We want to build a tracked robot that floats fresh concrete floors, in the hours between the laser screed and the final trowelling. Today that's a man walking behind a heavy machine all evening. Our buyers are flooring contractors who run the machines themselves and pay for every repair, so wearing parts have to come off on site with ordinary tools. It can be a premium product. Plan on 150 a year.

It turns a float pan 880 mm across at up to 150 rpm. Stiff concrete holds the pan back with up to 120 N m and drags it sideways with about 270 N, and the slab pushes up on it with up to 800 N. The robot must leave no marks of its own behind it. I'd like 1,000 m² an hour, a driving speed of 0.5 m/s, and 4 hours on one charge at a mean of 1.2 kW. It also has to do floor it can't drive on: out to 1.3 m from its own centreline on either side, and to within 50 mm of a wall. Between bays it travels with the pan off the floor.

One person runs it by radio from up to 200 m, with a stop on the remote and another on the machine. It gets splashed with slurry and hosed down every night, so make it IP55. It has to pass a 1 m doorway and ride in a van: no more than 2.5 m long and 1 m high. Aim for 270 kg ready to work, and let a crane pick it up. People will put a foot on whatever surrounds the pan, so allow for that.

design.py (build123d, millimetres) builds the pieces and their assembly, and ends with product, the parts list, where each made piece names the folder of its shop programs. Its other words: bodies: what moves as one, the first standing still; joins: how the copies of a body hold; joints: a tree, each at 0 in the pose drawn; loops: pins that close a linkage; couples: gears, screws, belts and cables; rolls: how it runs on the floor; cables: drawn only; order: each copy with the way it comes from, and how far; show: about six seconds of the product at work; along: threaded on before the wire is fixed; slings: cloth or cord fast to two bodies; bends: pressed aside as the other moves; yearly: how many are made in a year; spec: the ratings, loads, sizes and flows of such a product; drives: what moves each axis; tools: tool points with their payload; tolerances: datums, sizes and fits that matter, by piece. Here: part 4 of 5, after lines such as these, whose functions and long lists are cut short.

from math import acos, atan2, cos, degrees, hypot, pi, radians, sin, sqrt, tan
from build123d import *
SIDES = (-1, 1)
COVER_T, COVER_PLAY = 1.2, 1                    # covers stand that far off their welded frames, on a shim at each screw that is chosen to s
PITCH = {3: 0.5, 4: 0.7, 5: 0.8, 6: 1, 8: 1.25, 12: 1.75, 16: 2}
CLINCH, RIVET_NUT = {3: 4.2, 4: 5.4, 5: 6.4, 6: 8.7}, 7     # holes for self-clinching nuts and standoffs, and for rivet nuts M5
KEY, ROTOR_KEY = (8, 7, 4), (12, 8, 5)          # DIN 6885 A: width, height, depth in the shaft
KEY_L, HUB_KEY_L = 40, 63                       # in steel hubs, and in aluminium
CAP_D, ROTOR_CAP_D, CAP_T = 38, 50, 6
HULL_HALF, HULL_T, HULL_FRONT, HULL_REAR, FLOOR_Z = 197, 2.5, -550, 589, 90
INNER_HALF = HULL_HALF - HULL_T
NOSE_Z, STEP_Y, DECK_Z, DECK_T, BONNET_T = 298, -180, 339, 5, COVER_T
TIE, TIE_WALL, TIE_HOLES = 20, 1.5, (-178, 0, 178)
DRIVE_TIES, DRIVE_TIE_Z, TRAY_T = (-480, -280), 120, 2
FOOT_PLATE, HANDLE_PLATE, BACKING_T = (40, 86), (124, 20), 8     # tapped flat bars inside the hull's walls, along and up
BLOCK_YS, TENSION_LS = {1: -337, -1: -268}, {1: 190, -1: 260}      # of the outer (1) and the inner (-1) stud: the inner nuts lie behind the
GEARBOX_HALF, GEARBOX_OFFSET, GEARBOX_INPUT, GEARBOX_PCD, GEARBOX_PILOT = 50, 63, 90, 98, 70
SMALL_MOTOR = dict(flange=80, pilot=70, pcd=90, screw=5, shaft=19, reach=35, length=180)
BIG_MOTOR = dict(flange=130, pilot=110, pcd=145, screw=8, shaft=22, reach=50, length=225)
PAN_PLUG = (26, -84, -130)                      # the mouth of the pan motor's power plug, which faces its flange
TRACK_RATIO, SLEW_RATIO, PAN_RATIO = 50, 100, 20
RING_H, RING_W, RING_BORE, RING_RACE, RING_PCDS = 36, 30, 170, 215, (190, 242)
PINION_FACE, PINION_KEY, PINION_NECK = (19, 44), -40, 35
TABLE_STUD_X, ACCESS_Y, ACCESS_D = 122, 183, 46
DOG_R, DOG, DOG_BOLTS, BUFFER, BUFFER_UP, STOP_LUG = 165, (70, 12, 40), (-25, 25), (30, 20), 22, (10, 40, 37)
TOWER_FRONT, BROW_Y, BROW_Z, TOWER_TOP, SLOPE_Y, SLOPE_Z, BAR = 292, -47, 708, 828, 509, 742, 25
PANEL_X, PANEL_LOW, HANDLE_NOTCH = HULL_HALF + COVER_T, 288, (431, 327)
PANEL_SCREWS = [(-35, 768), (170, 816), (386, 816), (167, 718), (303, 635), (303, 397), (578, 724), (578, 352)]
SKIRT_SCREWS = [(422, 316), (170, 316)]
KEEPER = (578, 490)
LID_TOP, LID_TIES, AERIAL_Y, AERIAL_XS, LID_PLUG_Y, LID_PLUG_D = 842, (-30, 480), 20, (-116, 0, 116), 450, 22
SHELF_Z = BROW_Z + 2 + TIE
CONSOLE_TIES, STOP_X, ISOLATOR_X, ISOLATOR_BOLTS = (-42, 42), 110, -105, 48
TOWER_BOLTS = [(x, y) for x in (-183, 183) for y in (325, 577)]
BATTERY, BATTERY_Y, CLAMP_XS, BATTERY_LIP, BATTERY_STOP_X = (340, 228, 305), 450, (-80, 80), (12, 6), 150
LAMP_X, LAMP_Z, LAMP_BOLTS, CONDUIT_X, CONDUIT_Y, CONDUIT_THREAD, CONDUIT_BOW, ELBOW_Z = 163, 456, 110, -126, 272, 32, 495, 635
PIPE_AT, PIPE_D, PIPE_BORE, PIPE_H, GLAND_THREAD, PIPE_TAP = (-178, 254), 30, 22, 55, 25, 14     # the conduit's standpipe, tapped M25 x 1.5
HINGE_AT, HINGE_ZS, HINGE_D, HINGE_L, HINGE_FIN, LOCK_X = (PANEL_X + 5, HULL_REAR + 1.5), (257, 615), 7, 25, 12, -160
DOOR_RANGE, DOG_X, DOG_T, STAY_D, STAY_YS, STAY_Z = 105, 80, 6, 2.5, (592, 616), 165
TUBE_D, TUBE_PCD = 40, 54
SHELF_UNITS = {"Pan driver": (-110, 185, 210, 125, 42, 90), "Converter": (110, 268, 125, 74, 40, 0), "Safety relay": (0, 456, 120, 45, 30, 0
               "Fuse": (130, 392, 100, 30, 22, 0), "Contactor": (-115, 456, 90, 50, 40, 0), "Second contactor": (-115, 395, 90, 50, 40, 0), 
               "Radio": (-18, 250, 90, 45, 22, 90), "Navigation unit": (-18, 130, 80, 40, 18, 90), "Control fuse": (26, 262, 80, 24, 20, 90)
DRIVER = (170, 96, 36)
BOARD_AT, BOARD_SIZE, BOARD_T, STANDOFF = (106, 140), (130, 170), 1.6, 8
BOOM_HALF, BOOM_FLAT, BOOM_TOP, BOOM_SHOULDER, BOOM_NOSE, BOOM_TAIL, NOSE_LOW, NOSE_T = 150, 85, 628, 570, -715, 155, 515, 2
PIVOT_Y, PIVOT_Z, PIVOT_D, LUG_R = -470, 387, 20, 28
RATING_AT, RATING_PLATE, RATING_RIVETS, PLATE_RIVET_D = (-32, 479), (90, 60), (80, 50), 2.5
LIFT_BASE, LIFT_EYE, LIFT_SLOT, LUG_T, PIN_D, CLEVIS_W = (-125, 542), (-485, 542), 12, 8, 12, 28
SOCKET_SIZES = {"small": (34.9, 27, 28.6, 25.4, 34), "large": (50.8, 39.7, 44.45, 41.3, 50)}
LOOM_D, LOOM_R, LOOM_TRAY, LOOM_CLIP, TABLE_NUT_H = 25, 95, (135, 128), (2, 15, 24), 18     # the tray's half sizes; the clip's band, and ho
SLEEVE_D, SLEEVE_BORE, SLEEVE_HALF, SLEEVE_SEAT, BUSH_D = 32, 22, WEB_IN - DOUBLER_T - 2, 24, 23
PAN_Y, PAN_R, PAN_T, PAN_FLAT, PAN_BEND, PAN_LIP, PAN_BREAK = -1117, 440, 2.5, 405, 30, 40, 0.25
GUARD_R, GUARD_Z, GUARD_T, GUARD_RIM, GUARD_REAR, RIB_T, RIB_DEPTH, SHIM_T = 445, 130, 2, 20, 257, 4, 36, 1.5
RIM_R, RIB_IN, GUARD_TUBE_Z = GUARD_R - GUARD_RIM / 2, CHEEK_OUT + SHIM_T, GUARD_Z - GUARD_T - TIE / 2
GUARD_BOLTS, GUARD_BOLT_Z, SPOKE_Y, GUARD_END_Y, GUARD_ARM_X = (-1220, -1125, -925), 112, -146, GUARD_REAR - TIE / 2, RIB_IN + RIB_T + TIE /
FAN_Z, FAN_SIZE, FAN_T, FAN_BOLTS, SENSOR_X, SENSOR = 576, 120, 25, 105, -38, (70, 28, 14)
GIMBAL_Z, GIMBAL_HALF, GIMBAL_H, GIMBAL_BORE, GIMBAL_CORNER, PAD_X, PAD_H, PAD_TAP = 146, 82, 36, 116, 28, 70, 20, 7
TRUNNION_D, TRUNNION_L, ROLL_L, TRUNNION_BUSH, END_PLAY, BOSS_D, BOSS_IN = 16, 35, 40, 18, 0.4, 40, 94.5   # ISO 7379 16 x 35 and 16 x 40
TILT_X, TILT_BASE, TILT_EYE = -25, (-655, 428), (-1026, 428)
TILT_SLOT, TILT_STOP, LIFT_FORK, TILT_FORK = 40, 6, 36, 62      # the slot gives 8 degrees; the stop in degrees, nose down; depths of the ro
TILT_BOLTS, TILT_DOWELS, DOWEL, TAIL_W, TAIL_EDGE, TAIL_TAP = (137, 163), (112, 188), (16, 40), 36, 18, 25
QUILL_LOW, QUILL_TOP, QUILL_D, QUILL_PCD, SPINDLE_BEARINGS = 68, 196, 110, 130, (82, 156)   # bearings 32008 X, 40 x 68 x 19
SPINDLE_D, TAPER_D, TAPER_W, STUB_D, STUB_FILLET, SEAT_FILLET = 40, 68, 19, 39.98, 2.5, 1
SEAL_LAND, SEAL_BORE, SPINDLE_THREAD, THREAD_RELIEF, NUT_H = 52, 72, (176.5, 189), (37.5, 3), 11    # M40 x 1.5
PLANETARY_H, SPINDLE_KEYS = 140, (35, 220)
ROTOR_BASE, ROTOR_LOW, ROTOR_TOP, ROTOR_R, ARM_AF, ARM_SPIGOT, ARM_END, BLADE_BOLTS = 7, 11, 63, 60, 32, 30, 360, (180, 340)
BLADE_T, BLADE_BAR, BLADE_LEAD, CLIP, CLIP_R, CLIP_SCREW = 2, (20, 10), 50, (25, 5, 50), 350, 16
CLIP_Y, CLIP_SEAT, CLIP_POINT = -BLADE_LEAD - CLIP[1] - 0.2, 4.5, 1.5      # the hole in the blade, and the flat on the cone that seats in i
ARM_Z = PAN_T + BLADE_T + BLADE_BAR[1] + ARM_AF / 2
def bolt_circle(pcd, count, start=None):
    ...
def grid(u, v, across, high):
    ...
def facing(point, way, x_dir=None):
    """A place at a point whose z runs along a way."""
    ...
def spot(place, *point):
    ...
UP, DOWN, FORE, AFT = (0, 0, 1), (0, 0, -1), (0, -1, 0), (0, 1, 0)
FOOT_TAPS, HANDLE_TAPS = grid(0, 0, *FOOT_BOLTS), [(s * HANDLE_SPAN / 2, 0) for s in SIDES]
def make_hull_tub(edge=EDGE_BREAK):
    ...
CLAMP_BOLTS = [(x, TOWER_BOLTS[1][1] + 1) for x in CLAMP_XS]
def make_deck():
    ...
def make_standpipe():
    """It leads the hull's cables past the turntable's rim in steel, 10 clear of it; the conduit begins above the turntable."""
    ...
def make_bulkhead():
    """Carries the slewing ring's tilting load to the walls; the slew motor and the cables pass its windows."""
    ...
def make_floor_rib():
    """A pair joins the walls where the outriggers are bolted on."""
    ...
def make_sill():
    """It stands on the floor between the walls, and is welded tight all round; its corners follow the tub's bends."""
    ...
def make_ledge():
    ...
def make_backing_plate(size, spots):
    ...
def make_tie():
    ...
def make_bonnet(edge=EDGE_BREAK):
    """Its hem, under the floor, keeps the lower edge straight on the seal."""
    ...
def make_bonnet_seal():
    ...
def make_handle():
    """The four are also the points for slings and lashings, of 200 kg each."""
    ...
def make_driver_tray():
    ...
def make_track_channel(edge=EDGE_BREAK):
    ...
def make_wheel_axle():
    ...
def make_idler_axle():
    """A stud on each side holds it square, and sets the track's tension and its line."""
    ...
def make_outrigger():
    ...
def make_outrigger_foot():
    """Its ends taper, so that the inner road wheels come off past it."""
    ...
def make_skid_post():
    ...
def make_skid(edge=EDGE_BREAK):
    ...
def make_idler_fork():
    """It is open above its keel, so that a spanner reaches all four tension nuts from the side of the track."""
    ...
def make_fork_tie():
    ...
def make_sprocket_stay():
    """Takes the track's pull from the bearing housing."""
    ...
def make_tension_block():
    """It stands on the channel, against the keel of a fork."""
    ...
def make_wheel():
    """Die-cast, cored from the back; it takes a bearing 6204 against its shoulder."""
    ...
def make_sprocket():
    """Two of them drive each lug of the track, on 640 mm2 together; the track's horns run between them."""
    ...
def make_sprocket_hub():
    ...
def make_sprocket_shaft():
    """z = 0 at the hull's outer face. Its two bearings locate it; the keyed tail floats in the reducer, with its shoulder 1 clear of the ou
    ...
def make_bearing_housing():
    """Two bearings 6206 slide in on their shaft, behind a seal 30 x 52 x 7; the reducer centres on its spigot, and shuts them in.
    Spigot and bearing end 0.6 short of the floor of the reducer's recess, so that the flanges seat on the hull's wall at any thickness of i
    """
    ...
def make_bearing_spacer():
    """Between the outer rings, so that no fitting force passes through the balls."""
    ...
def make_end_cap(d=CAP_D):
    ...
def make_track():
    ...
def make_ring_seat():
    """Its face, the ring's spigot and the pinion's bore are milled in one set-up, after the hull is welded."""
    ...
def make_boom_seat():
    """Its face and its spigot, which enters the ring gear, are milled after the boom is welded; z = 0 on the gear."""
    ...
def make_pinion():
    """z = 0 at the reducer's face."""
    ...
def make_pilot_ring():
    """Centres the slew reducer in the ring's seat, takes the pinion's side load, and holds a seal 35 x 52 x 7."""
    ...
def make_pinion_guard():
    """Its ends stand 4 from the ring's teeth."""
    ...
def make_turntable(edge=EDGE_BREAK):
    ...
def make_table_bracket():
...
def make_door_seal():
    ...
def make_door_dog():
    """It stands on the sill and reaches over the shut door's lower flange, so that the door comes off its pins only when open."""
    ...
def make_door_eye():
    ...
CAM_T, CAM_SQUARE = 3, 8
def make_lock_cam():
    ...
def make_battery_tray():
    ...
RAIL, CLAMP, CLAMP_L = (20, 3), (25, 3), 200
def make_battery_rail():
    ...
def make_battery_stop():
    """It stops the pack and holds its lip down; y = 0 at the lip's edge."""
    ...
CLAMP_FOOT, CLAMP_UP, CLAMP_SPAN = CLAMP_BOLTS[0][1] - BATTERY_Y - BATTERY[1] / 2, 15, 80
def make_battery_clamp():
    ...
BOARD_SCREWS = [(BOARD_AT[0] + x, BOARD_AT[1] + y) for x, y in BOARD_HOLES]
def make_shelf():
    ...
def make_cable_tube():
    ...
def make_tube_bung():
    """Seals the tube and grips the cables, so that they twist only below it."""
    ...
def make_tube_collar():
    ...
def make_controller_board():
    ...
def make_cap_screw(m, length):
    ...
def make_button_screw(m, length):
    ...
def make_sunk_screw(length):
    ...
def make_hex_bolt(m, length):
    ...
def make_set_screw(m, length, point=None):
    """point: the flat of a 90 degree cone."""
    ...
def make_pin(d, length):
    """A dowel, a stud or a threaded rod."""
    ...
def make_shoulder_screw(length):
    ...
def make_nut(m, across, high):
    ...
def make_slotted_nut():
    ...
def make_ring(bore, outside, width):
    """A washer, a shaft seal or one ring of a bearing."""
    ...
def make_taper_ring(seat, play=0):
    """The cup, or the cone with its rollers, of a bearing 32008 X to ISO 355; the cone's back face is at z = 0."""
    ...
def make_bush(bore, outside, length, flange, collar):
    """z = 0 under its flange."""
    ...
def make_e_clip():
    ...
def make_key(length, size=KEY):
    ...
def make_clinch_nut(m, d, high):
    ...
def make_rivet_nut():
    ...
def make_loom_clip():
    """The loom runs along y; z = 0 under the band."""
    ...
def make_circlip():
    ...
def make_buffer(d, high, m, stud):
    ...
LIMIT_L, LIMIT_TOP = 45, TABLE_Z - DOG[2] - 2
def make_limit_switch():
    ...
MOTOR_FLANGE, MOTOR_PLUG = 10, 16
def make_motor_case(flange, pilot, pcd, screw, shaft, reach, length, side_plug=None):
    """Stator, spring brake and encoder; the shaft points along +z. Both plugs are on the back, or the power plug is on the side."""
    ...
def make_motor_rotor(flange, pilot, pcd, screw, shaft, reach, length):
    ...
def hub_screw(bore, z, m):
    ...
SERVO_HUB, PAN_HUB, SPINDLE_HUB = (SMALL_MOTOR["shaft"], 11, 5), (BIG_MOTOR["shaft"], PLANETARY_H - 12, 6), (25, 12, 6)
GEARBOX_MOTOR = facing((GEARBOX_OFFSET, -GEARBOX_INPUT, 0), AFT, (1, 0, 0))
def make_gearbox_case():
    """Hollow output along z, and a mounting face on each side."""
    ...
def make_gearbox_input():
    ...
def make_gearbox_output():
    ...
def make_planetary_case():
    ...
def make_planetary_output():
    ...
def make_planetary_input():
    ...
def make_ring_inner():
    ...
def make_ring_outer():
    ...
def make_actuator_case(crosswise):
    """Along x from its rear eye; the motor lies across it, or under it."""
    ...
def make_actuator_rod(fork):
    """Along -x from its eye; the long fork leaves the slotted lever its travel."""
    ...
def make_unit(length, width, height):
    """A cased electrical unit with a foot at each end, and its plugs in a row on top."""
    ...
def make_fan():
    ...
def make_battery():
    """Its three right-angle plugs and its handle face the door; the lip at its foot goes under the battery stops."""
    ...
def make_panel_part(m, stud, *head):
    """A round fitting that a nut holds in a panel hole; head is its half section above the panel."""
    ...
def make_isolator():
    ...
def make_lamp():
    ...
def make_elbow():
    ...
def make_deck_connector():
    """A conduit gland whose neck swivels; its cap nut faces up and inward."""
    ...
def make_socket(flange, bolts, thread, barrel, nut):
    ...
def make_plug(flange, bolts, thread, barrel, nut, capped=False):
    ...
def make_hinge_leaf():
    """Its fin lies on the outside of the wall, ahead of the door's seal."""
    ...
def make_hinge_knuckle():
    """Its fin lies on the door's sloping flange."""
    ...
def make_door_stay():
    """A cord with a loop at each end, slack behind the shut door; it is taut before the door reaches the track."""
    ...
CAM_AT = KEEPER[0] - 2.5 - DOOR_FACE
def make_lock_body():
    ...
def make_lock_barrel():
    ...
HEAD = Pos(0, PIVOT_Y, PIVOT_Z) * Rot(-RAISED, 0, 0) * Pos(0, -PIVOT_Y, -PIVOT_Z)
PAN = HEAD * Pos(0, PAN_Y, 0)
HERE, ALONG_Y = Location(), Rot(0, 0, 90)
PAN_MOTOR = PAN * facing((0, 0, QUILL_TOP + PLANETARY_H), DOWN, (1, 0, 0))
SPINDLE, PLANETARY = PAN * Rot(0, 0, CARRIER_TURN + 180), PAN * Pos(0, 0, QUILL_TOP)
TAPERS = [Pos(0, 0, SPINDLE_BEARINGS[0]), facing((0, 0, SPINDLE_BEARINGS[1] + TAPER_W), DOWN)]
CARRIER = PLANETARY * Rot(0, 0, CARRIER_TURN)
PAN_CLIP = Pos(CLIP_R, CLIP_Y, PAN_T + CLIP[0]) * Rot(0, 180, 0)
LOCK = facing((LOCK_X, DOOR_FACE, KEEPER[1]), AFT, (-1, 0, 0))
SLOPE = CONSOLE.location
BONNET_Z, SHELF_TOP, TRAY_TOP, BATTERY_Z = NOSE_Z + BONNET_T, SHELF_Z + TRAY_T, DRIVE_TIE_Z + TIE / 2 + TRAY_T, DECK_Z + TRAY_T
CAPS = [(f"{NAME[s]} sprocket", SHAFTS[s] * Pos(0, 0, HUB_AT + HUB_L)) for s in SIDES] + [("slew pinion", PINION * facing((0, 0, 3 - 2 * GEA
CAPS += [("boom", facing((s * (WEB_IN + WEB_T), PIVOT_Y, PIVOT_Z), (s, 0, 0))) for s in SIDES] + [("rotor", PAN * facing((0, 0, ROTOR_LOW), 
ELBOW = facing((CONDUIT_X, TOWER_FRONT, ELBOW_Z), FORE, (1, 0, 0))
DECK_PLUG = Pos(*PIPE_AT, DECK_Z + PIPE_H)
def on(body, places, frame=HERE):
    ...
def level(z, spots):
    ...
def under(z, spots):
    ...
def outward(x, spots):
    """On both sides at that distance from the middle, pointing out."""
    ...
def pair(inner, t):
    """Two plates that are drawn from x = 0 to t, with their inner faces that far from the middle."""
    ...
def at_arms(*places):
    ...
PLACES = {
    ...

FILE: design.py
    "Guard bolt": on("head", outward(RIB_IN + RIB_T, [(y, GUARD_BOLT_Z) for y in GUARD_BOLTS]), HEAD),
    "Gimbal bush": on("head", outward(BOSS_FLOOR, [(0, GIMBAL_Z)]), PAN) + on("gimbal", [facing((0, s * GIMBAL_HALF, GIMBAL_Z), (0, s, 0)) for s in SIDES], PAN),
    "Trunnion": on("gimbal", outward(TRUNNION_HEAD, [(0, GIMBAL_Z)]), PAN),
    "Roll trunnion": on("quill", [facing((0, s * ROLL_HEAD, GIMBAL_Z), (0, s, 0)) for s in SIDES], PAN),
    "Gimbal ring": on("gimbal", [Pos(0, 0, GIMBAL_Z)], PAN),
    "Roll buffer": on("gimbal", [Pos(s * PAD_X, 0, GIMBAL_Z + GIMBAL_H / 2) for s in SIDES], PAN),
    "Pitch lever": on("gimbal", [Pos(TILT_X, 0, 0)], HEAD),
    "Pitch lever screw": on("gimbal", [facing((TAIL_FACE + LUG_T, y, GIMBAL_Z), (1, 0, 0)) for y in TILT_BOLTS], PAN),
    "Pitch dowel": on("gimbal", [facing((TAIL_FACE + LUG_T + 2 - DOWEL[1], y, GIMBAL_Z), (1, 0, 0)) for y in TILT_DOWELS], PAN),
    "Spindle housing": on("quill", [PAN]),
    "Taper cup": on("quill", TAPERS, PAN),
    "Taper cone": on("rotor", TAPERS, PAN),
    "Spindle seal": on("quill", [Pos(0, 0, QUILL_LOW + 1)], PAN),
    "Spindle nut": on("rotor", [Pos(0, 0, SPINDLE_BEARINGS[1] + TAPER_W)], PAN),
    "Spindle": on("rotor", [SPINDLE]),
    "Pan reducer": on("quill", [PLANETARY]),
    "Pan reducer input": on("pan rotor", [PLANETARY]),
    "Pan reducer output": on("rotor", [CARRIER]),
    "Pan hub screw": [("rotor", CARRIER * hub_screw(*SPINDLE_HUB)), ("pan rotor", PLANETARY * hub_screw(*PAN_HUB))],
    "Pan stator": on("quill", [PAN_MOTOR]),
    "Pan rotor": on("pan rotor", [PAN_MOTOR]),
    "Pan drive screw": on("quill", under(QUILL_FLANGE, bolt_circle(QUILL_PCD, 4)) + level(QUILL_TOP + PLANETARY_H + MOTOR_FLANGE, bolt_circle(BIG_MOTOR["pcd"], 4)), PAN),
    "Rotor hub": on("rotor", [SPINDLE]),
    "Rotor key": on("rotor", [Pos(SPINDLE_D / 2 - ROTOR_KEY[2], 0, SPINDLE_KEYS[0])], SPINDLE),
    "Rotor cap": CAPS[-1:],
    "Rotor arm": at_arms(facing((0, 0, ARM_Z), (1, 0, 0), AFT)),
    "Arm lock screw": at_arms(Pos(LOCK_R, 0, ARM_Z + ARM_SPIGOT / 2 - DIMPLE[1] + 16)),
    "Blade": at_arms(Pos(0, 0, PAN_T)),
    "Blade bar": at_arms(Pos(0, 0, PAN_T + BLADE_T)),
    "Blade screw": at_arms(*[Pos(x, 0, ARM_Z + ARM_AF / 2) for x in BLADE_BOLTS]),
    "Pan": on("rotor", [PAN]),
    "Pan clip": at_arms(PAN_CLIP),
    "Clip screw": at_arms(Pos(CLIP_R, CLIP_Y + CLIP_SCREW, PAN_T + BLADE_T - (CLIP_SEAT - CLIP_POINT) / 2 + 35)),
    "Clip nut": at_arms(Pos(CLIP_R, CLIP_Y + CLIP_SCREW, PAN_T + CLIP[0])),

    "Tower frame": on("hull", pair(INNER_HALF, HULL_T)),
    "Battery tray": on("hull", [Pos(0, 0, DECK_Z)]),
    "Battery rail": on("hull", [Pos(s * (BATTERY[0] / 2 + 1.5), BATTERY_Y, BATTERY_Z) * Rot(0, 0, -90 * s) for s in SIDES]),
    "Battery stop": on("hull", [Pos(s * BATTERY_STOP_X, BATTERY_Y - BATTERY[1] / 2 - BATTERY_LIP[0], BATTERY_Z) for s in SIDES]),
    "Tower bolt": on("hull", level(BATTERY_Z, TOWER_BOLTS)),
    "Battery": on("hull", [Pos(0, BATTERY_Y, BATTERY_Z)]),
    "Battery clamp": on("hull", [Pos(0, BATTERY_Y + BATTERY[1] / 2, BATTERY_Z)]),
    "Clamp screw": on("hull", level(BATTERY_Z + CLAMP[1], CLAMP_BOLTS) + [facing((s * CLAMP_SPAN / 2, BATTERY_Y + BATTERY[1] / 2 + CLAMP[1], BATTERY_Z + CLAMP_UP), AFT) for s in SIDES]),
    "Tower skin": on("hull", [HERE]),
    "Skin screw": on("hull", [facing(p, FORE) for p in SKIN_SCREWS]),
    "Plain panel": on("hull", [Pos(-PANEL_X, 0, 0)]),
    "Socket panel": on("hull", [Pos(HULL_HALF, 0, 0)]),
    "Panel screw": on("hull", outward(PANEL_X, PANEL_SCREWS + SKIRT_SCREWS) + [facing((PANEL_X, *KEEPER), (1, 0, 0))]),
    "Keeper screw": on("hull", [facing((-PANEL_X, *KEEPER), (-1, 0, 0))]),
    "Console": on("hull", [SLOPE]),
    "Console screw": on("hull", [Pos(x, v, 0) for x in TIE_HOLES[::2] for v in CONSOLE_TIES], SLOPE),
    "Stop button": on("hull", [Pos(STOP_X, 0, 0)], SLOPE),
    "Buzzer": on("hull", [SLOPE]),
    "Isolator": on("hull", [Pos(ISOLATOR_X, 0, -COVER_T)], SLOPE),
    "Fitting screw": on("hull", level(0, grid(ISOLATOR_X, 0, ISOLATOR_BOLTS, ISOLATOR_BOLTS)), SLOPE) + on("hull", [facing((x, TOWER_FRONT + COVER_T, z), AFT) for x, z in LAMP_SCREWS]
                        + under(BROW_Z, bolt_circle(TUBE_PCD, 3))),
    "Panel nut": on("hull", under(-COVER_T, [(STOP_X, 0), (0, 0)]), SLOPE) + on("door", [LOCK * facing((0, 0, -COVER_T), DOWN)]),
    "Conduit nut": on("hull", [ELBOW * facing((0, 0, -COVER_T), DOWN)]),
    "Lamp": on("hull", [facing((s * LAMP_X, TOWER_FRONT, LAMP_Z), FORE, (1, 0, 0)) for s in SIDES]),
    "Elbow connector": on("hull", [ELBOW]),
    "Deck connector": on("hull", [DECK_PLUG]),
    "Cable tube": on("hull", [Pos(0, 0, BROW_Z + COVER_T)]),
    "Tube bung": on("hull", [Pos(0, 0, BROW_Z + COVER_T)]),
    "Tube collar": on("hull", [Pos(0, 0, BOOM_TOP + 0.5)]),

    "Shelf": on("hull", [Pos(0, 0, SHELF_Z)]),
    **{name: on("hull", [Pos(x, y, SHELF_TOP) * Rot(0, 0, turn)]) for name, (x, y, *_, turn) in SHELF_UNITS.items()},
    "Standoff": on("hull", level(SHELF_Z, BOARD_SCREWS)),
    "Controller board": on("hull", [Pos(*BOARD_AT, SHELF_TOP + STANDOFF)]),
    "Board screw": on("hull", level(SHELF_TOP + STANDOFF + BOARD_T, BOARD_SCREWS)),
    "Lid": on("hull", [HERE]),
    "Lid seal": on("hull", [HERE]),
    "Lid plug": on("hull", [Pos(0, LID_PLUG_Y, LID_TOP)]),
    "Lid screw": on("hull", level(LID_TOP, [(x, y) for x in TIE_HOLES for y in LID_TIES])),
    **{name: on("hull", [Pos(x, AERIAL_Y, LID_TOP)]) for name, x in zip(("Satellite aerial", "Status dome", "Radio aerial"), AERIAL_XS)},
    "Aerial nut": on("hull", under(LID_TOP - COVER_T, [(x, AERIAL_Y) for x in AERIAL_XS])),
    "Door": on("door", [HERE]),
    "Door seal": on("door", [HERE]),
    "Hinge leaf": on("hull", [Pos(*HINGE_AT, z) for z in HINGE_ZS]),
    "Hinge knuckle": on("door", [Pos(*HINGE_AT, z) for z in HINGE_ZS]),
    "Door dog": on("hull", [Pos(DOG_X, 0, 0)]),
    "Door eye": on("door", [Pos(DOG_X, 0, 0)]),
    "Door stay": on("hull", [HERE]),
    "Lock body": on("door", [LOCK]),
    "Lock barrel": on("lock", [LOCK]),
    "Lock cam": on("lock", [LOCK * Pos(0, 0, CAM_AT - CAM_T)]),
    "Cam screw": on("lock", [LOCK * facing((0, 0, CAM_AT - CAM_T), DOWN)]),
}


def placed(piece, name):
    return [place * piece for body, place in PLACES[name]]


if __name__ == "__main__":
    assembly = Compound(children=[
        *placed(make_hull_tub(), "Hull tub"),  # Hull tub
        *placed(make_deck(), "Deck"),  # Deck
        *placed(make_standpipe(), "Standpipe"),  # Standpipe
        *placed(make_bush(PIPE_BORE - 2, PIPE_BORE, 40, PIPE_BORE + 6, 1.5), "Standpipe bush"),  # Standpipe bush
        *placed(make_ring_seat(), "Ring seat"),  # Ring seat
        *placed(make_bulkhead(), "Bulkhead"),  # Bulkhead
        *placed(make_floor_rib(), "Floor rib"),  # Floor rib
        *placed(make_sill(), "Sill"),  # Sill
        *placed(make_nut(8, 14, 6.5), "Drain nut"),  # Drain nut
        *placed(make_panel_part(8, 10, (6, 0), (6, 5), (4.5, 5), (4.5, 26, 2), (0, 26)), "Drain plug"),  # Drain plug
        *placed(make_ledge(), "Ledge"),  # Ledge
        *placed(make_tie(), "Tie"),  # Tie
        *placed(make_bonnet(), "Bonnet"),  # Bonnet
        *placed(make_handle(), "Handle"),  # Handle
        *placed(make_bonnet_seal(), "Bonnet seal"),  # Bonnet seal
        *placed(make_button_screw(5, 12), "Front screw"),  # Front screw
        *placed(make_button_screw(6, 12), "Bonnet screw"),  # Bonnet screw
        *placed(make_cap_screw(8, 20), "Handle screw"),  # Handle screw
        *placed(make_driver_tray(), "Driver tray"),  # Driver tray
        *placed(make_unit(*DRIVER), "Servo driver"),  # Servo driver
        *placed(make_cap_screw(5, 12), "Tray screw"),  # Tray screw
        *placed(make_cap_screw(4, 8), "Unit screw"),  # Unit screw
        *placed(make_rivet_nut(), "Rivet nut"),  # Rivet nut
        *placed(make_clinch_nut(4, 7.9, 2), "Unit nut"),  # Unit nut
        *placed(make_clinch_nut(5, 8.7, 2), "Panel clinch nut"),  # Panel clinch nut
        *placed(make_backing_plate(HANDLE_PLATE, HANDLE_TAPS), "Handle plate"),  # Handle plate
        *placed(make_clinch_nut(6, 11, 4), "Frame nut"),  # Frame nut
        *placed(make_track_channel(), "Track channel"),  # Track channel
        *placed(make_outrigger(), "Outrigger"),  # Outrigger
        *placed(make_outrigger_foot(), "Outrigger foot"),  # Outrigger foot
        *placed(make_skid_post(), "Skid post"),  # Skid post
        *placed(make_skid(), "Skid"),  # Skid
        *placed(make_idler_fork(), "Idler fork"),  # Idler fork
        *placed(make_fork_tie(), "Fork tie"),  # Fork tie
        *placed(make_sprocket_stay(), "Sprocket stay"),  # Sprocket stay
        *placed(make_tension_block(), "Tension block"),  # Tension block
        *placed(make_wheel_axle(), "Wheel axle"),  # Wheel axle
        *placed(make_idler_axle(), "Idler axle"),  # Idler axle
        *placed(make_cap_screw(8, 20), "Foot screw"),  # Foot screw
        *placed(make_backing_plate(FOOT_PLATE, FOOT_TAPS), "Foot plate"),  # Foot plate
        *placed(make_pin(12, -TENSION_LS[1]), "Tension screw"),  # Tension screw
        *placed(make_pin(12, -TENSION_LS[-1]), "Inner tension screw"),  # Inner tension screw
        *placed(make_nut(12, 18, 10.8), "Tension nut"),  # Tension nut
        *placed(make_wheel(), "Wheel"),  # Wheel
        *placed(make_ring(28.7, 47, 14), "Wheel bearing outer"),  # Wheel bearing outer
        *placed(make_ring(20, 28.6, 14), "Wheel bearing inner"),  # Wheel bearing inner
        *placed(make_circlip(), "Circlip"),  # Circlip
        *placed(make_ring(8.4, 24, 2), "Wheel washer"),  # Wheel washer
        *placed(make_hex_bolt(8, 20), "Wheel bolt"),  # Wheel bolt
        *placed(make_track(), "Track"),  # Track
        *placed(make_bearing_housing(), "Bearing housing"),  # Bearing housing
        *placed(make_cap_screw(8, 25), "Housing screw"),  # Housing screw
        *placed(make_ring(40.1, 62, 16), "Shaft bearing outer"),  # Shaft bearing outer
        *placed(make_ring(30, 40, 16), "Shaft bearing inner"),  # Shaft bearing inner
        *placed(make_bearing_spacer(), "Bearing spacer"),  # Bearing spacer
        *placed(make_ring(30, 52, 7), "Shaft seal"),  # Shaft seal
        *placed(make_sprocket_shaft(), "Sprocket shaft"),  # Sprocket shaft
        *placed(make_sprocket_hub(), "Sprocket hub"),  # Sprocket hub
        *placed(make_sprocket(), "Sprocket"),  # Sprocket
        *placed(make_ring(8.4, 16, 1.6), "Sprocket washer"),  # Sprocket washer
        *placed(make_hex_bolt(8, 35), "Sprocket screw"),  # Sprocket screw
        *placed(make_key(HUB_KEY_L), "Hub key"),  # Hub key
        *placed(make_key(KEY_L), "Key"),  # Key
        *placed(make_end_cap(), "End cap"),  # End cap
        *placed(make_sunk_screw(25), "End screw"),  # End screw
        *placed(make_gearbox_case(), "Track reducer"),  # Track reducer
        *placed(make_gearbox_input(), "Track reducer input"),  # Track reducer input
        *placed(make_gearbox_output(), "Track reducer output"),  # Track reducer output
        *placed(make_motor_case(**SMALL_MOTOR), "Servo stator"),  # Servo stator
        *placed(make_motor_rotor(**SMALL_MOTOR), "Servo rotor"),  # Servo rotor
        *placed(make_cap_screw(5, 20), "Servo screw"),  # Servo screw
        *placed(make_cap_screw(5, 14), "Servo hub screw"),  # Servo hub screw
        *placed(make_gearbox_case(), "Slew reducer"),  # Slew reducer
        *placed(make_gearbox_input(), "Slew reducer input"),  # Slew reducer input
        *placed(make_gearbox_output(), "Slew reducer output"),  # Slew reducer output
        *placed(make_cap_screw(8, 30), "Slew reducer screw"),  # Slew reducer screw
        *placed(make_pinion(), "Pinion"),  # Pinion
        *placed(make_pilot_ring(), "Pilot ring"),  # Pilot ring
        *placed(make_ring(PINION_NECK, 52, 7), "Pinion seal"),  # Pinion seal
        *placed(make_pinion_guard(), "Pinion guard"),  # Pinion guard
        *placed(make_stop_lug(), "Stop lug"),  # Stop lug
        *placed(make_ring_inner(), "Slewing ring inner"),  # Slewing ring inner
        *placed(make_ring_outer(), "Slewing ring gear"),  # Slewing ring gear
        *placed(make_cap_screw(8, 50), "Ring bolt"),  # Ring bolt
        *placed(make_nut(8, 14, 6.5), "Ring nut"),  # Ring nut
        *placed(make_buffer(*BUFFER, 8, 10), "Slew buffer"),  # Slew buffer
        *placed(make_limit_switch(), "Limit switch"),  # Limit switch
        *placed(make_nut(12, 18, 6), "Limit switch nut"),  # Limit switch nut
        *placed(make_turntable(), "Turntable"),  # Turntable
        *placed(make_turntable_skirt(), "Turntable skirt"),  # Turntable skirt
        *placed(make_stop_dog(), "Stop dog"),  # Stop dog
        *placed(make_cap_screw(6, 16), "Dog screw"),  # Dog screw
        *placed(make_cap_screw(8, 30), "Turntable screw"),  # Turntable screw
        *placed(make_pin(6, 15), "Table stud"),  # Table stud
        *placed(make_nut(6, 10, TABLE_NUT_H), "Table nut"),  # Table nut
        *placed(make_table_bracket(), "Table bracket"),  # Table bracket
        *placed(make_clinch_nut(5, 8.7, 2), "Bracket nut"),  # Bracket nut
        *placed(make_button_screw(5, 6), "Table screw"),  # Table screw
        *placed(make_bush(0, ACCESS_D, 5, ACCESS_D + 6, 1.5), "Access bung"),  # Access bung
        *placed(make_boom_base(), "Boom base"),  # Boom base
        *placed(make_boom_seat(), "Boom seat"),  # Boom seat
        *placed(make_boom_rib(), "Boom rib"),  # Boom rib
        *placed(make_boom_web(), "Boom web"),  # Boom web
        *placed(make_pivot_doubler(), "Pivot doubler"),  # Pivot doubler
        *placed(make_boom_cross(), "Boom cross"),  # Boom cross
        *placed(make_lift_lug(), "Lift lug"),  # Lift lug
        *placed(make_loom_tray(), "Loom tray"),  # Loom tray
        *placed(make_button_screw(6, 10), "Loom tray screw"),  # Loom tray screw
        *placed(make_clinch_nut(5, 8.7, 2), "Loom nut"),  # Loom nut
        *placed(make_loom_clip(), "Loom clip"),  # Loom clip
        *placed(make_button_screw(5, 12), "Loom clip screw"),  # Loom clip screw
        *placed(make_pivot_shaft(), "Pivot shaft"),  # Pivot shaft
        *placed(make_boom_cover(), "Boom cover"),  # Boom cover
        *placed(make_tail_cover(), "Tail cover"),  # Tail cover
        *placed(make_nose_plate(), "Nose plate"),  # Nose plate
        *placed(make_tail_plate(), "Tail plate"),  # Tail plate
        *placed(make_rating_plate(), "Rating plate"),  # Rating plate
        *placed(make_panel_part(PLATE_RIVET_D, 3, (2.3, 0), (2.3, 1.6, 1.5), (0, 1.6)), "Plate rivet"),  # Plate rivet
        *placed(make_button_screw(4, 8), "Boom screw"),  # Boom screw
        *placed(make_ring(4.3, 12, COVER_PLAY), "Cover shim"),  # Cover shim
        *placed(make_socket(*SOCKET_SIZES["small"]), "Small socket"),  # Small socket
        *placed(make_socket(*SOCKET_SIZES["large"]), "Large socket"),  # Large socket
        *placed(make_plug(*SOCKET_SIZES["small"]), "Small plug"),  # Small plug
        *placed(make_plug(*SOCKET_SIZES["large"]), "Large plug"),  # Large plug
        *placed(make_plug(*SOCKET_SIZES["small"], capped=True), "Socket cap"),  # Socket cap
        *placed(make_plug(*SOCKET_SIZES["small"], capped=True), "Small dust cap"),  # Small dust cap
        *placed(make_plug(*SOCKET_SIZES["large"], capped=True), "Large dust cap"),  # Large dust cap
        *placed(make_cap_screw(3, 10), "Socket screw"),  # Socket screw
        *placed(make_nut(3, 5.5, 2.4), "Socket nut"),  # Socket nut
        *placed(make_actuator_case(False), "Lift actuator"),  # Lift actuator
        *placed(make_actuator_rod(LIFT_FORK), "Lift rod"),  # Lift rod
        *placed(make_actuator_case(True), "Pitch actuator"),  # Pitch actuator
        *placed(make_actuator_rod(TILT_FORK), "Pitch rod"),  # Pitch rod
        *placed(make_clevis_pin(), "Clevis pin"),  # Clevis pin
        *placed(make_e_clip(), "E-clip"),  # E-clip
        *placed(make_pivot_sleeve(), "Pivot sleeve"),  # Pivot sleeve
        *placed(make_bush(PIVOT_D, BUSH_D, 21.5, 30, 1.5), "Pivot bush"),  # Pivot bush
        *placed(make_head_beam(), "Head beam"),  # Head beam
        *placed(make_head_cross(), "Head cross"),  # Head cross
        *placed(make_head_tie(), "Head tie"),  # Head tie
        *placed(make_head_cheek(), "Head cheek"),  # Head cheek
        *placed(make_lift_lever(), "Lift lever"),  # Lift lever
        *placed(make_pitch_lug(), "Pitch lug"),  # Pitch lug
        *placed(make_gimbal_boss(), "Gimbal boss"),  # Gimbal boss
        *placed(make_head_grip(), "Head grip"),  # Head grip
        *placed(make_cable_bridge(), "Cable bridge"),  # Cable bridge
        *placed(make_button_screw(5, 12), "Bridge screw"),  # Bridge screw
        *placed(make_unit(*SENSOR), "Tilt sensor"),  # Tilt sensor
        *placed(make_hood_side(), "Hood side"),  # Hood side
        *placed(make_hood_roof(), "Hood roof"),  # Hood roof
        *placed(make_hood_front(), "Hood front"),  # Hood front
        *placed(make_hood_back(), "Hood back"),  # Hood back
        *placed(make_button_screw(4, 8), "Hood screw"),  # Hood screw
        *placed(make_fan(), "Fan"),  # Fan
        *placed(make_button_screw(4, 30), "Fan screw"),  # Fan screw
        *placed(make_nut(4, 7, 3.2), "Fan nut"),  # Fan nut
        *placed(make_guard(), "Guard"),  # Guard
        *placed(make_guard_rim(), "Guard rim"),  # Guard rim
        *placed(make_guard_rib(), "Guard rib"),  # Guard rib
        *placed(make_guard_spoke(), "Guard spoke"),  # Guard spoke
        *placed(make_guard_end(), "Guard end"),  # Guard end
        *placed(make_guard_arm(), "Guard arm"),  # Guard arm
        *placed(make_guard_shim(), "Guard shim"),  # Guard shim
        *placed(make_hex_bolt(6, 16), "Guard bolt"),  # Guard bolt
        *placed(make_bush(TRUNNION_D, TRUNNION_BUSH, 17, 24, 1), "Gimbal bush"),  # Gimbal bush
        *placed(make_shoulder_screw(TRUNNION_L), "Trunnion"),  # Trunnion
        *placed(make_shoulder_screw(ROLL_L), "Roll trunnion"),  # Roll trunnion
        *placed(make_gimbal_ring(), "Gimbal ring"),  # Gimbal ring
        *placed(make_buffer(20, PAD_H + 0.5, 6, 6), "Roll buffer"),  # Roll buffer
        *placed(make_pitch_lever(), "Pitch lever"),  # Pitch lever
        *placed(make_cap_screw(12, 30), "Pitch lever screw"),  # Pitch lever screw
        *placed(make_pin(*DOWEL), "Pitch dowel"),  # Pitch dowel
        *placed(make_spindle_housing(), "Spindle housing"),  # Spindle housing
        *placed(make_taper_ring(TAPER_D), "Taper cup"),  # Taper cup
        *placed(make_taper_ring(SPINDLE_D, 0.03), "Taper cone"),  # Taper cone
        *placed(make_ring(SEAL_LAND, SEAL_BORE, 8), "Spindle seal"),  # Spindle seal
        *placed(make_slotted_nut(), "Spindle nut"),  # Spindle nut
        *placed(make_spindle(), "Spindle"),  # Spindle
        *placed(make_planetary_case(), "Pan reducer"),  # Pan reducer
        *placed(make_planetary_input(), "Pan reducer input"),  # Pan reducer input
        *placed(make_planetary_output(), "Pan reducer output"),  # Pan reducer output
        *placed(make_motor_case(**BIG_MOTOR, side_plug=PAN_PLUG), "Pan stator"),  # Pan stator
        *placed(make_motor_rotor(**BIG_MOTOR), "Pan rotor"),  # Pan rotor
        *placed(make_cap_screw(8, 25), "Pan drive screw"),  # Pan drive screw
        *placed(make_cap_screw(6, 16), "Pan hub screw"),  # Pan hub screw
        *placed(make_rotor_hub(), "Rotor hub"),  # Rotor hub
        *placed(make_key(KEY_L, ROTOR_KEY), "Rotor key"),  # Rotor key
        *placed(make_end_cap(ROTOR_CAP_D), "Rotor cap"),  # Rotor cap
        *placed(make_rotor_arm(), "Rotor arm"),  # Rotor arm
        *placed(make_set_screw(8, 16), "Arm lock screw"),  # Arm lock screw
        *placed(make_blade(), "Blade"),  # Blade
        *placed(make_blade_bar(), "Blade bar"),  # Blade bar
        *placed(make_hex_bolt(8, 40), "Blade screw"),  # Blade screw
        *placed(make_pan(), "Pan"),  # Pan
        *placed(make_pan_clip(), "Pan clip"),  # Pan clip
        *placed(make_set_screw(6, 35, CLIP_POINT), "Clip screw"),  # Clip screw
        *placed(make_nut(6, 10, 5.2), "Clip nut"),  # Clip nut
        *placed(make_tower_frame(), "Tower frame"),  # Tower frame
        *placed(make_battery_tray(), "Battery tray"),  # Battery tray
        *placed(make_battery_rail(), "Battery rail"),  # Battery rail
        *placed(make_battery_stop(), "Battery stop"),  # Battery stop
        *placed(make_battery_clamp(), "Battery clamp"),  # Battery clamp
        *placed(make_cap_screw(6, 12), "Tower bolt"),  # Tower bolt
        *placed(make_battery(), "Battery"),  # Battery
        *placed(make_cap_screw(6, 14), "Clamp screw"),  # Clamp screw
        *placed(make_tower_skin(), "Tower skin"),  # Tower skin
        *placed(make_plain_panel(), "Plain panel"),  # Plain panel
        *placed(make_socket_panel(), "Socket panel"),  # Socket panel
        *placed(make_console(), "Console"),  # Console
        *placed(make_button_screw(5, 12), "Skin screw"),  # Skin screw
        *placed(make_button_screw(5, 8), "Panel screw"),  # Panel screw
        *placed(make_button_screw(5, 20), "Keeper screw"),  # Keeper screw
        *placed(make_button_screw(5, 12), "Console screw"),  # Console screw
        *placed(make_panel_part(22, 40, (15, 0), (15, 5), (11, 5), (11, 13), (18, 13), (18, 24, 5), (0, 24)), "Stop button"),  # Stop button
        *placed(make_panel_part(22, 14, (28, 0), (28, 16, 3), (0, 16)), "Buzzer"),  # Buzzer
        *placed(make_isolator(), "Isolator"),  # Isolator
        *placed(make_button_screw(4, 10), "Fitting screw"),  # Fitting screw
        *placed(make_nut(22, 27, 5), "Panel nut"),  # Panel nut
        *placed(make_nut(CONDUIT_THREAD, 36, 5), "Conduit nut"),  # Conduit nut
        *placed(make_lamp(), "Lamp"),  # Lamp
        *placed(make_elbow(), "Elbow connector"),  # Elbow connector
        *placed(make_deck_connector(), "Deck connector"),  # Deck connector
        *placed(make_cable_tube(), "Cable tube"),  # Cable tube
        *placed(make_tube_bung(), "Tube bung"),  # Tube bung
        *placed(make_tube_collar(), "Tube collar"),  # Tube collar
        *placed(make_shelf(), "Shelf"),  # Shelf
        *placed(make_unit(*SHELF_UNITS["Pan driver"][2:5]), "Pan driver"),  # Pan driver
        *placed(make_unit(*SHELF_UNITS["Converter"][2:5]), "Converter"),  # Converter
        *placed(make_unit(*SHELF_UNITS["Safety relay"][2:5]), "Safety relay"),  # Safety relay
        *placed(make_unit(*SHELF_UNITS["Fuse"][2:5]), "Fuse"),  # Fuse
        *placed(make_unit(*SHELF_UNITS["Control fuse"][2:5]), "Control fuse"),  # Control fuse
        *placed(make_unit(*SHELF_UNITS["Contactor"][2:5]), "Contactor"),  # Contactor
        *placed(make_unit(*SHELF_UNITS["Second contactor"][2:5]), "Second contactor"),  # Second contactor
        *placed(make_unit(*SHELF_UNITS["Bus bar"][2:5]), "Bus bar"),  # Bus bar
        *placed(make_unit(*SHELF_UNITS["Radio"][2:5]), "Radio"),  # Radio
        *placed(make_unit(*SHELF_UNITS["Navigation unit"][2:5]), "Navigation unit"),  # Navigation unit
        *placed(make_ring(3, CLINCH[3], TRAY_T + STANDOFF), "Standoff"),  # Standoff
        *placed(make_controller_board(), "Controller board"),  # Controller board
        *placed(make_cap_screw(3, 6), "Board screw"),  # Board screw
        *placed(make_lid(), "Lid"),  # Lid
        *placed(make_door(), "Door"),  # Door
        *placed(make_lid_seal(), "Lid seal"),  # Lid seal
        *placed(make_bush(0, LID_PLUG_D, 5, LID_PLUG_D + 6, 1.5), "Lid plug"),  # Lid plug
        *placed(make_door_seal(), "Door seal"),  # Door seal
        *placed(make_button_screw(5, 12), "Lid screw"),  # Lid screw
        *placed(make_panel_part(16, 14, (24, 0), (24, 16, 3), (0, 16)), "Satellite aerial"),  # Satellite aerial
        *placed(make_panel_part(16, 14, (28, 0), (28, 12), (26, 12), (26, 38, 25), (0, 38)), "Status dome"),  # Status dome
        *placed(make_panel_part(16, 14, (26, 0), (26, 14), (21, 16), (14, 50, 3), (0, 50)), "Radio aerial"),  # Radio aerial
        *placed(make_nut(16, 24, 8), "Aerial nut"),  # Aerial nut
        *placed(make_hinge_leaf(), "Hinge leaf"),  # Hinge leaf
        *placed(make_hinge_knuckle(), "Hinge knuckle"),  # Hinge knuckle
        *placed(make_door_dog(), "Door dog"),  # Door dog
        *placed(make_door_eye(), "Door eye"),  # Door eye
        *placed(make_door_stay(), "Door stay"),  # Door stay
        *placed(make_lock_body(), "Lock body"),  # Lock body
        *placed(make_lock_barrel(), "Lock barrel"),  # Lock barrel
        *placed(make_lock_cam(), "Lock cam"),  # Lock cam
        *placed(make_button_screw(5, 10), "Cam screw"),  # Cam screw
    ])


# The product

STEEL, S355, C45, ALLOY, ALU, SHEET_ALU = "mild steel S235", "structural steel S355", "steel C45", "alloy steel 42CrMo4", "aluminium 6061-T6", "aluminium 5052-H32"
GREY, ORANGE = "#4d545c paint", "#ee5a2a paint"
SERVO = "brushless servo motor 48 V 750 W 3000 rpm, 2.39 N m, with spring brake and absolute encoder"
PAN_SERVO = "brushless servo motor 48 V 2 kW 3000 rpm, 6.37 N m, with 8 N m spring brake, Hall sensors and encoder"
TRACK_REDUCER, SLEW_REDUCER = (f"hypoid reducer size 63, {ratio}:1, hollow output 25" for ratio in (TRACK_RATIO, SLEW_RATIO))
PAN_REDUCER = f"planetary reducer size 120, {PAN_RATIO}:1, hollow output 25"
SLEWING_RING = "four-point ball slewing ring bearing 170 x 276 x 36, sealed, module 3, 90 teeth"
LIFT_ACTUATOR = "self-locking screw linear actuator 24 V 3.4 A 4000 N 5 mm/s, stroke 100, with end switches and position sensor"
PITCH_ACTUATOR = "self-locking screw linear actuator 24 V 3.4 A 4000 N 5 mm/s, stroke 50, with end switches and position sensor"
FOAM_STRIP = "closed-cell EPDM foam strip 5 x 5, self-adhesive"
FOAM_PROFILE = "closed-cell EPDM foam strip 5 x 5 with a self-adhesive tail"


def made(folder, material, finish):
    return {"folder": folder, "material": material, "finish": finish}


def bought(name, finish, grams, **more):
    return {"bought": name, "finish": finish, "grams": grams, **more}


def stud(d, pitch, length):
    return [{"male": True, "d": d, "pitch": pitch, "from": [0, 0, 0], "to": [0, 0, -length]}]


def sockets(m, face, depth, spots):
    """Tapped holes that go down from a face."""
    return [{"male": False, "d": m, "pitch": PITCH[m], "from": spot(face, *p, 0), "to": spot(face, *p, -depth)} for p in spots]


def hub_thread(bore, z, m):
    return sockets(m, hub_screw(bore, z, m) * Pos(0, 0, -m - 0.75), 2 * m, [(0, 0)])


def shoulder_screw(length):
    return bought(f"shoulder screw ISO 7379 16 x {length}, M12", "blackened steel", 52 + 1.6 * length, threads=[{"male": True, "d": 12, "pitch": 1.75, "from": [0, 0, -length], "to": [0, 0, -length - 18]}])


def coupling(size, male):
    """UNEF, 18 to the inch."""
    return [{"male": male, "d": SOCKET_SIZES[size][2], "pitch": 1.41, "from": [0, 0, 8], "to": [0, 0, 20]}]


GEARBOX_THREADS = [t for s in SIDES for t in sockets(8, facing((0, 0, s * GEARBOX_HALF), (0, 0, s), (1, 0, 0)), 18, bolt_circle(GEARBOX_PCD, 8, 0))]
GEARBOX_THREADS += sockets(5, GEARBOX_MOTOR * Rot(180, 0, 0), 14, bolt_circle(SMALL_MOTOR["pcd"], 4))
WELD_NUT = bought("weld nut DIN 929 M8", "steel", 6, material=STEEL, threads=sockets(8, Pos(0, 0, 6.5), 6.5, [(0, 0)]))

PIECES = {
    "Hull tub": made("hull_tub", STEEL, GREY),
    "Deck": made("deck", STEEL, GREY),
    "Standpipe": made("standpipe", STEEL, GREY),
    "Standpipe bush": bought("flanged cable bush 20 x 22 x 40, nylon", "black plastic", 3.5, material="PA6"),
    "Ring seat": made("ring_seat", STEEL, GREY),
    "Bulkhead": made("bulkhead", STEEL, GREY),
    "Floor rib": made("floor_rib", STEEL, GREY),
    "Sill": made("sill", STEEL, GREY),
    "Drain nut": WELD_NUT,
    "Drain plug": bought("breather and drain plug M8, IP66", "zinc steel", 14, threads=stud(8, 1.25, 10)),
    "Ledge": made("ledge", STEEL, GREY),
    "Tie": made("tie", STEEL, GREY),
    "Bonnet": made("bonnet", STEEL, GREY),
    "Handle": made("handle", STEEL, GREY),
    "Bonnet seal": bought(FOAM_STRIP, "black rubber", 6, material="foam"),
    "Front screw": {"bought": "ISO7380 M5x12"},
    "Bonnet screw": {"bought": "ISO7380 M6x12"},
    "Handle screw": {"bought": "ISO4762 M8x20"},
    "Driver tray": made("driver_tray", SHEET_ALU, "aluminium"),
    "Servo driver": bought("servo driver 48 V 25 A, 60 A peak, CANopen, brake output, stop input and safe torque off", "black paint", 450),
    "Tray screw": {"bought": "ISO4762 M5x12"},
    "Unit screw": {"bought": "ISO4762 M4x8"},
    "Rivet nut": bought("rivet nut M5, knurled, flush head", "zinc steel", 1.6, material=STEEL, threads=sockets(5, HERE, 11, [(0, 0)])),
    "Unit nut": {"bought": "CLINCH M4"},
    "Panel clinch nut": {"bought": "CLINCH M5"},
    "Handle plate": made("handle_plate", STEEL, GREY),
    "Frame nut": {"bought": "CLINCH M6"},
    "Track channel": made("track_channel", STEEL, GREY),
    "Outrigger": made("outrigger", STEEL, GREY),
    "Outrigger foot": made("outrigger_foot", STEEL, GREY),
    "Skid post": made("skid_post", STEEL, GREY),
    "Skid": made("skid", STEEL, GREY),
    "Idler fork": made("idler_fork", STEEL, GREY),
    "Fork tie": made("fork_tie", STEEL, GREY),
    "Sprocket stay": made("sprocket_stay", STEEL, GREY),
    "Tension block": made("tension_block", STEEL, GREY),
    "Wheel axle": made("wheel_axle", S355, GREY),
    "Idler axle": made("idler_axle", C45, "zinc steel"),
    "Foot screw": {"bought": "ISO4762 M8x20"},
    "Foot plate": made("foot_plate", STEEL, GREY),
    "Tension screw": {"bought": f"ROD M12x{TENSION_LS[1]}"},
    "Inner tension screw": {"bought": f"ROD M12x{TENSION_LS[-1]}"},
    "Tension nut": {"bought": "ISO4032 M12"},
    "Wheel": made("wheel", "aluminium A380", "#8c8f8e paint"),
    "Wheel bearing outer": bought("ball bearing 6204-2RS, 20 x 47 x 14", "steel", 75),
    "Wheel bearing inner": bought("ball bearing 6204-2RS, 20 x 47 x 14", "steel", 32),
    "Circlip": bought("circlip DIN 472 47 x 1.75", "blackened steel", 7, material="spring steel", flexible=True),
    "Wheel washer": bought("washer ISO 7093 8.4 x 24 x 2", "zinc steel", 6),
    "Wheel bolt": {"bought": "ISO4017 M8x20"},
    "Track": bought("rubber track belt 210 x 50 x 50, corded, with guide horns", "#5f5f5c rubber", 6900, material="rubber"),
    "Bearing housing": made("bearing_housing", ALU, GREY),
    "Housing screw": {"bought": "ISO4762 M8x25"},
    "Shaft bearing outer": bought("ball bearing 6206-2RS, 30 x 62 x 16", "steel", 130),
    "Shaft bearing inner": bought("ball bearing 6206-2RS, 30 x 62 x 16", "steel", 70),
    "Bearing spacer": made("bearing_spacer", ALU, "aluminium"),
    "Shaft seal": bought("double-lip shaft seal 30 x 52 x 7, NBR", "black rubber", 15, material="rubber NBR"),
    "Sprocket shaft": made("sprocket_shaft", ALLOY, "steel"),
    "Sprocket hub": made("sprocket_hub", ALU, GREY),
    "Sprocket": made("sprocket", "acetal (POM)", "#3a3c3e plastic"),
    "Sprocket washer": {"bought": "ISO7089 M8"},
    "Sprocket screw": {"bought": "ISO4017 M8x35"},
    "Hub key": bought("parallel key DIN 6885 A 8 x 7 x 63", "steel", 27),
    "Key": bought("parallel key DIN 6885 A 8 x 7 x 40", "steel", 17),
    "End cap": made("end_cap", C45, "zinc steel"),
    "End screw": {"bought": "ISO10642 M8x25"},
    "Track reducer": bought(TRACK_REDUCER, "aluminium", 3200, threads=GEARBOX_THREADS),
    "Track reducer input": bought(TRACK_REDUCER, "steel", 500, threads=hub_thread(*SERVO_HUB)),
    "Track reducer output": bought(TRACK_REDUCER, "steel", 1300),
    "Servo stator": bought(SERVO, "black paint", 2400),
    "Servo rotor": bought(SERVO, "steel", 900),
    "Servo screw": {"bought": "ISO4762 M5x20"},
    "Servo hub screw": {"bought": "ISO4762 M5x14"},
    "Slew reducer": bought(SLEW_REDUCER, "aluminium", 3200, threads=GEARBOX_THREADS),
    "Slew reducer input": bought(SLEW_REDUCER, "steel", 500, threads=hub_thread(*SERVO_HUB)),
    "Slew reducer output": bought(SLEW_REDUCER, "steel", 1300),
    "Slew reducer screw": {"bought": "ISO4762 M8x30"},
    "Pinion": made("pinion", ALLOY, "steel"),
    "Pilot ring": made("pilot_ring", C45, "zinc steel"),
    "Pinion seal": bought("double-lip shaft seal 35 x 52 x 7, NBR", "black rubber", 13, material="rubber NBR"),
    "Pinion guard": made("pinion_guard", STEEL, GREY),
    "Stop lug": made("stop_lug", STEEL, GREY),
    "Slewing ring inner": bought(SLEWING_RING, "steel", 3200),
    "Slewing ring gear": bought(SLEWING_RING, "steel", 4300, threads=sockets(8, Pos(0, 0, RING_H), 22, bolt_circle(RING_PCDS[1], 8))),
    "Ring bolt": {"bought": "ISO4762 M8x50"},
    "Ring nut": WELD_NUT,
    "Slew buffer": bought("rubber buffer 30 x 20 with M8 stud", "black rubber", 25, material="rubber", threads=stud(8, 1.25, 10)),
    "Limit switch": bought("inductive limit switch M12, 24 V, flush, 4 mm range", "chrome", 25, threads=stud(12, 1, LIMIT_L)),
    "Limit switch nut": {"bought": "ISO4035 M12x1"},
    "Turntable": made("turntable", STEEL, ORANGE),
    "Turntable skirt": made("turntable_skirt", STEEL, ORANGE),
    "Stop dog": made("stop_dog", STEEL, "zinc steel"),
    "Dog screw": {"bought": "ISO4762 M6x16"},
    "Turntable screw": {"bought": "ISO4762 M8x30"},
    "Table stud": {"bought": "STUD M6x15"},
    "Table nut": bought("coupling nut DIN 6334 M6 x 18", "zinc steel", 8, threads=sockets(6, Pos(0, 0, TABLE_NUT_H), TABLE_NUT_H, [(0, 0)])),
    "Table bracket": made("table_bracket", STEEL, ORANGE),
    "Bracket nut": {"bought": "CLINCH M5"},
    "Table screw": {"bought": "ISO7380 M5x6"},
    "Access bung": bought("blanking grommet 46, EPDM", "black rubber", 9, material="rubber EPDM"),
    "Boom base": made("boom_base", STEEL, GREY),
    "Boom seat": made("boom_seat", STEEL, GREY),
    "Boom rib": made("boom_rib", STEEL, GREY),
    "Boom web": made("boom_web", STEEL, GREY),
    "Pivot doubler": made("pivot_doubler", STEEL, GREY),
    "Boom cross": made("boom_cross", STEEL, GREY),
    "Lift lug": made("lift_lug", STEEL, GREY),
    "Loom tray": made("loom_tray", SHEET_ALU, "aluminium"),
    "Loom tray screw": {"bought": "ISO7380 M6x10"},
    "Loom nut": {"bought": "CLINCH M5"},
    "Loom clip": bought("lined P-clip DIN 3016 25 x 15", "zinc steel", 16, material=STEEL),
    "Loom clip screw": {"bought": "ISO7380 M5x12"},
    "Pivot shaft": made("pivot_shaft", ALLOY, "steel"),
    "Boom cover": made("boom_cover", STEEL, GREY),

    "Tail cover": made("tail_cover", STEEL, GREY),
    "Nose plate": made("nose_plate", STEEL, GREY),
    "Tail plate": made("tail_plate", STEEL, GREY),
    "Rating plate": made("rating_plate", SHEET_ALU, "aluminium"),
    "Plate rivet": bought("round-head grooved pin ISO 8746 2.5 x 3", "zinc steel", 0.3, material=STEEL),
    "Boom screw": {"bought": "ISO7380 M4x8"},
    "Cover shim": bought("self-adhesive shim washer 4.3 x 12 x 1, stainless steel", "steel", 0.8),
    "Small socket": bought("flanged socket MIL-DTL-5015 shell 18", "aluminium", 40, threads=coupling("small", True)),
    "Large socket": bought("flanged socket MIL-DTL-5015 shell 28, three 120 A contacts", "aluminium", 130, threads=coupling("large", True)),
    "Small plug": bought("keyed plug MIL-DTL-5015 shell 18", "aluminium", 70, threads=coupling("small", False)),
    "Large plug": bought("keyed plug MIL-DTL-5015 shell 28, three 120 A contacts", "aluminium", 200, threads=coupling("large", False)),
    "Socket cap": bought("dust cap MIL-DTL-5015 shell 18", "#33382f paint", 25, threads=coupling("small", False)),
    "Small dust cap": bought("dust cap MIL-DTL-5015 shell 18", "#33382f paint", 25),
    "Large dust cap": bought("dust cap MIL-DTL-5015 shell 28", "#33382f paint", 50),
    "Socket screw": {"bought": "ISO4762 M3x10"},
    "Socket nut": {"bought": "ISO4032 M3"},
    "Lift actuator": bought(LIFT_ACTUATOR, "black paint", 3000),
    "Lift rod": bought(LIFT_ACTUATOR, "steel", 600),
    "Pitch actuator": bought(PITCH_ACTUATOR, "black paint", 2700),
    "Pitch rod": bought(PITCH_ACTUATOR, "steel", 550),
    "Clevis pin": made("clevis_pin", C45, "zinc steel"),
    "E-clip": {"bought": "DIN6799 9"},
    "Pivot sleeve": made("pivot_sleeve", S355, GREY),
    "Pivot bush": bought("flanged plain bush 20 x 23 x 21.5, PTFE-lined bronze", "bronze", 20, material="phosphor bronze"),
    "Head beam": made("head_beam", STEEL, GREY),
    "Head cross": made("head_cross", STEEL, GREY),
    "Head tie": made("head_tie", STEEL, GREY),
    "Head cheek": made("head_cheek", STEEL, GREY),
    "Lift lever": made("lift_lever", STEEL, GREY),
    "Pitch lug": made("pitch_lug", STEEL, GREY),
    "Gimbal boss": made("gimbal_boss", S355, GREY),
    "Head grip": made("head_grip", STEEL, GREY),
    "Cable bridge": made("cable_bridge", SHEET_ALU, "aluminium"),
    "Bridge screw": {"bought": "ISO7380 M5x12"},
    "Tilt sensor": bought("tilt sensor 24 V, 30 degrees, 0 to 3 V output, IP67", "black plastic", 60),
    "Hood side": made("hood_side", STEEL, GREY),
    "Hood roof": made("hood_roof", STEEL, GREY),
    "Hood front": made("hood_front", STEEL, GREY),
    "Hood back": made("hood_back", STEEL, GREY),
    "Hood screw": {"bought": "ISO7380 M4x8"},
    "Fan": bought("fan 120 x 25, 24 V 7 W, IP68, 180 m3/h, with plug", "black plastic", 220),
    "Fan screw": {"bought": "ISO7380 M4x30"},
    "Fan nut": {"bought": "ISO4032 M4"},
    "Guard": made("guard", STEEL, ORANGE),
    "Guard rim": made("guard_rim", STEEL, ORANGE),
    "Guard rib": made("guard_rib", STEEL, ORANGE),
    "Guard spoke": made("guard_spoke", S355, ORANGE),
    "Guard end": made("guard_end", S355, ORANGE),
    "Guard arm": made("guard_arm", STEEL, ORANGE),
    "Guard shim": made("guard_shim", "galvanised steel DX51D", "zinc steel"),
    "Guard bolt": {"bought": "ISO4017 M6x16"},
    "Gimbal bush": bought("flanged plain bush 16 x 18 x 17, PTFE-lined bronze", "bronze", 9, material="phosphor bronze"),
    "Trunnion": shoulder_screw(TRUNNION_L),
    "Roll trunnion": shoulder_screw(ROLL_L),
    "Gimbal ring": made("gimbal_ring", ALU, GREY),
    "Roll buffer": bought("rubber buffer 20 x 20 with M6 stud", "black rubber", 12, material="rubber", threads=stud(6, 1, 6)),
    "Pitch lever": made("pitch_lever", STEEL, GREY),
    "Pitch lever screw": {"bought": "ISO4762 M12x30"},
    "Pitch dowel": {"bought": "ISO2338 16x40"},
    "Spindle housing": made("spindle_housing", ALU, GREY),
    "Taper cup": bought("taper roller bearing 32008 X, 40 x 68 x 19", "steel", 105),
    "Taper cone": bought("taper roller bearing 32008 X, 40 x 68 x 19", "steel", 170),
    "Spindle seal": bought("double-lip shaft seal 52 x 72 x 8, NBR", "black rubber", 23, material="rubber NBR"),
    "Spindle nut": bought("self-locking bearing nut M40 x 1.5, 58 x 11", "zinc steel", 100, threads=[{"male": False, "d": SPINDLE_D, "pitch": 1.5, "from": [0, 0, 0], "to": [0, 0, NUT_H]}]),
    "Spindle": made("spindle", ALLOY, "steel"),
    "Pan reducer": bought(PAN_REDUCER, "aluminium", 4600, threads=sockets(8, Rot(180, 0, 0), 18, bolt_circle(QUILL_PCD, 4)) + sockets(8, Pos(0, 0, PLANETARY_H), 18, bolt_circle(BIG_MOTOR["pcd"], 4))),
    "Pan reducer input": bought(PAN_REDUCER, "steel", 340, threads=hub_thread(*PAN_HUB)),
    "Pan reducer output": bought(PAN_REDUCER, "steel", 1800, threads=hub_thread(*SPINDLE_HUB)),
    "Pan stator": bought(PAN_SERVO, "black paint", 6400),
    "Pan rotor": bought(PAN_SERVO, "steel", 2400),
    "Pan drive screw": {"bought": "ISO4762 M8x25"},
    "Pan hub screw": {"bought": "ISO4762 M6x16"},
    "Rotor hub": made("rotor_hub", C45, "zinc steel"),
    "Rotor key": bought("parallel key DIN 6885 A 12 x 8 x 40", "steel", 28),
    "Rotor cap": made("rotor_cap", C45, "zinc steel"),
    "Rotor arm": made("rotor_arm", ALLOY, "zinc steel"),
    "Arm lock screw": {"bought": "ISO4026 M8x16"},
    "Blade": made("blade", S355, "steel"),
    "Blade bar": made("blade_bar", STEEL, "steel"),
    "Blade screw": {"bought": "ISO4017 M8x40"},
    "Pan": made("pan", STEEL, "#8a8178 steel"),
    "Pan clip": made("pan_clip", STEEL, "#8a8178 steel"),
    "Clip screw": bought("set screw ISO 4027 M6 x 35, cone point", "blackened steel", 6, threads=stud(6, 1, 32)),
    "Clip nut": {"bought": "ISO4032 M6"},
    "Tower frame": made("tower_frame", STEEL, GREY),
    "Battery tray": made("battery_tray", STEEL, GREY),
    "Battery rail": made("battery_rail", STEEL, GREY),
    "Battery stop": made("battery_stop", STEEL, GREY),
    "Battery clamp": made("battery_clamp", STEEL, GREY),
    "Tower bolt": {"bought": "ISO4762 M6x12"},
    "Battery": bought("battery LiFePO4 51.2 V 100 Ah, 100 A, 200 A for 10 s, with management board, protection, thermistors and plug-in poles", "#24364f paint", 42000, threads=sockets(6, facing((0, BATTERY[1] / 2, CLAMP_UP), AFT, (1, 0, 0)), 14, [(s * CLAMP_SPAN / 2, 0) for s in SIDES])),
    "Clamp screw": {"bought": "ISO4762 M6x14"},
    "Tower skin": made("tower_skin", STEEL, GREY),
    "Plain panel": made("plain_panel", STEEL, GREY),
    "Socket panel": made("socket_panel", STEEL, GREY),
    "Console": made("console", STEEL, GREY),
    "Skin screw": {"bought": "ISO7380 M5x12"},
    "Panel screw": {"bought": "ISO7380 M5x8"},
    "Keeper screw": {"bought": "ISO7380 M5x20"},
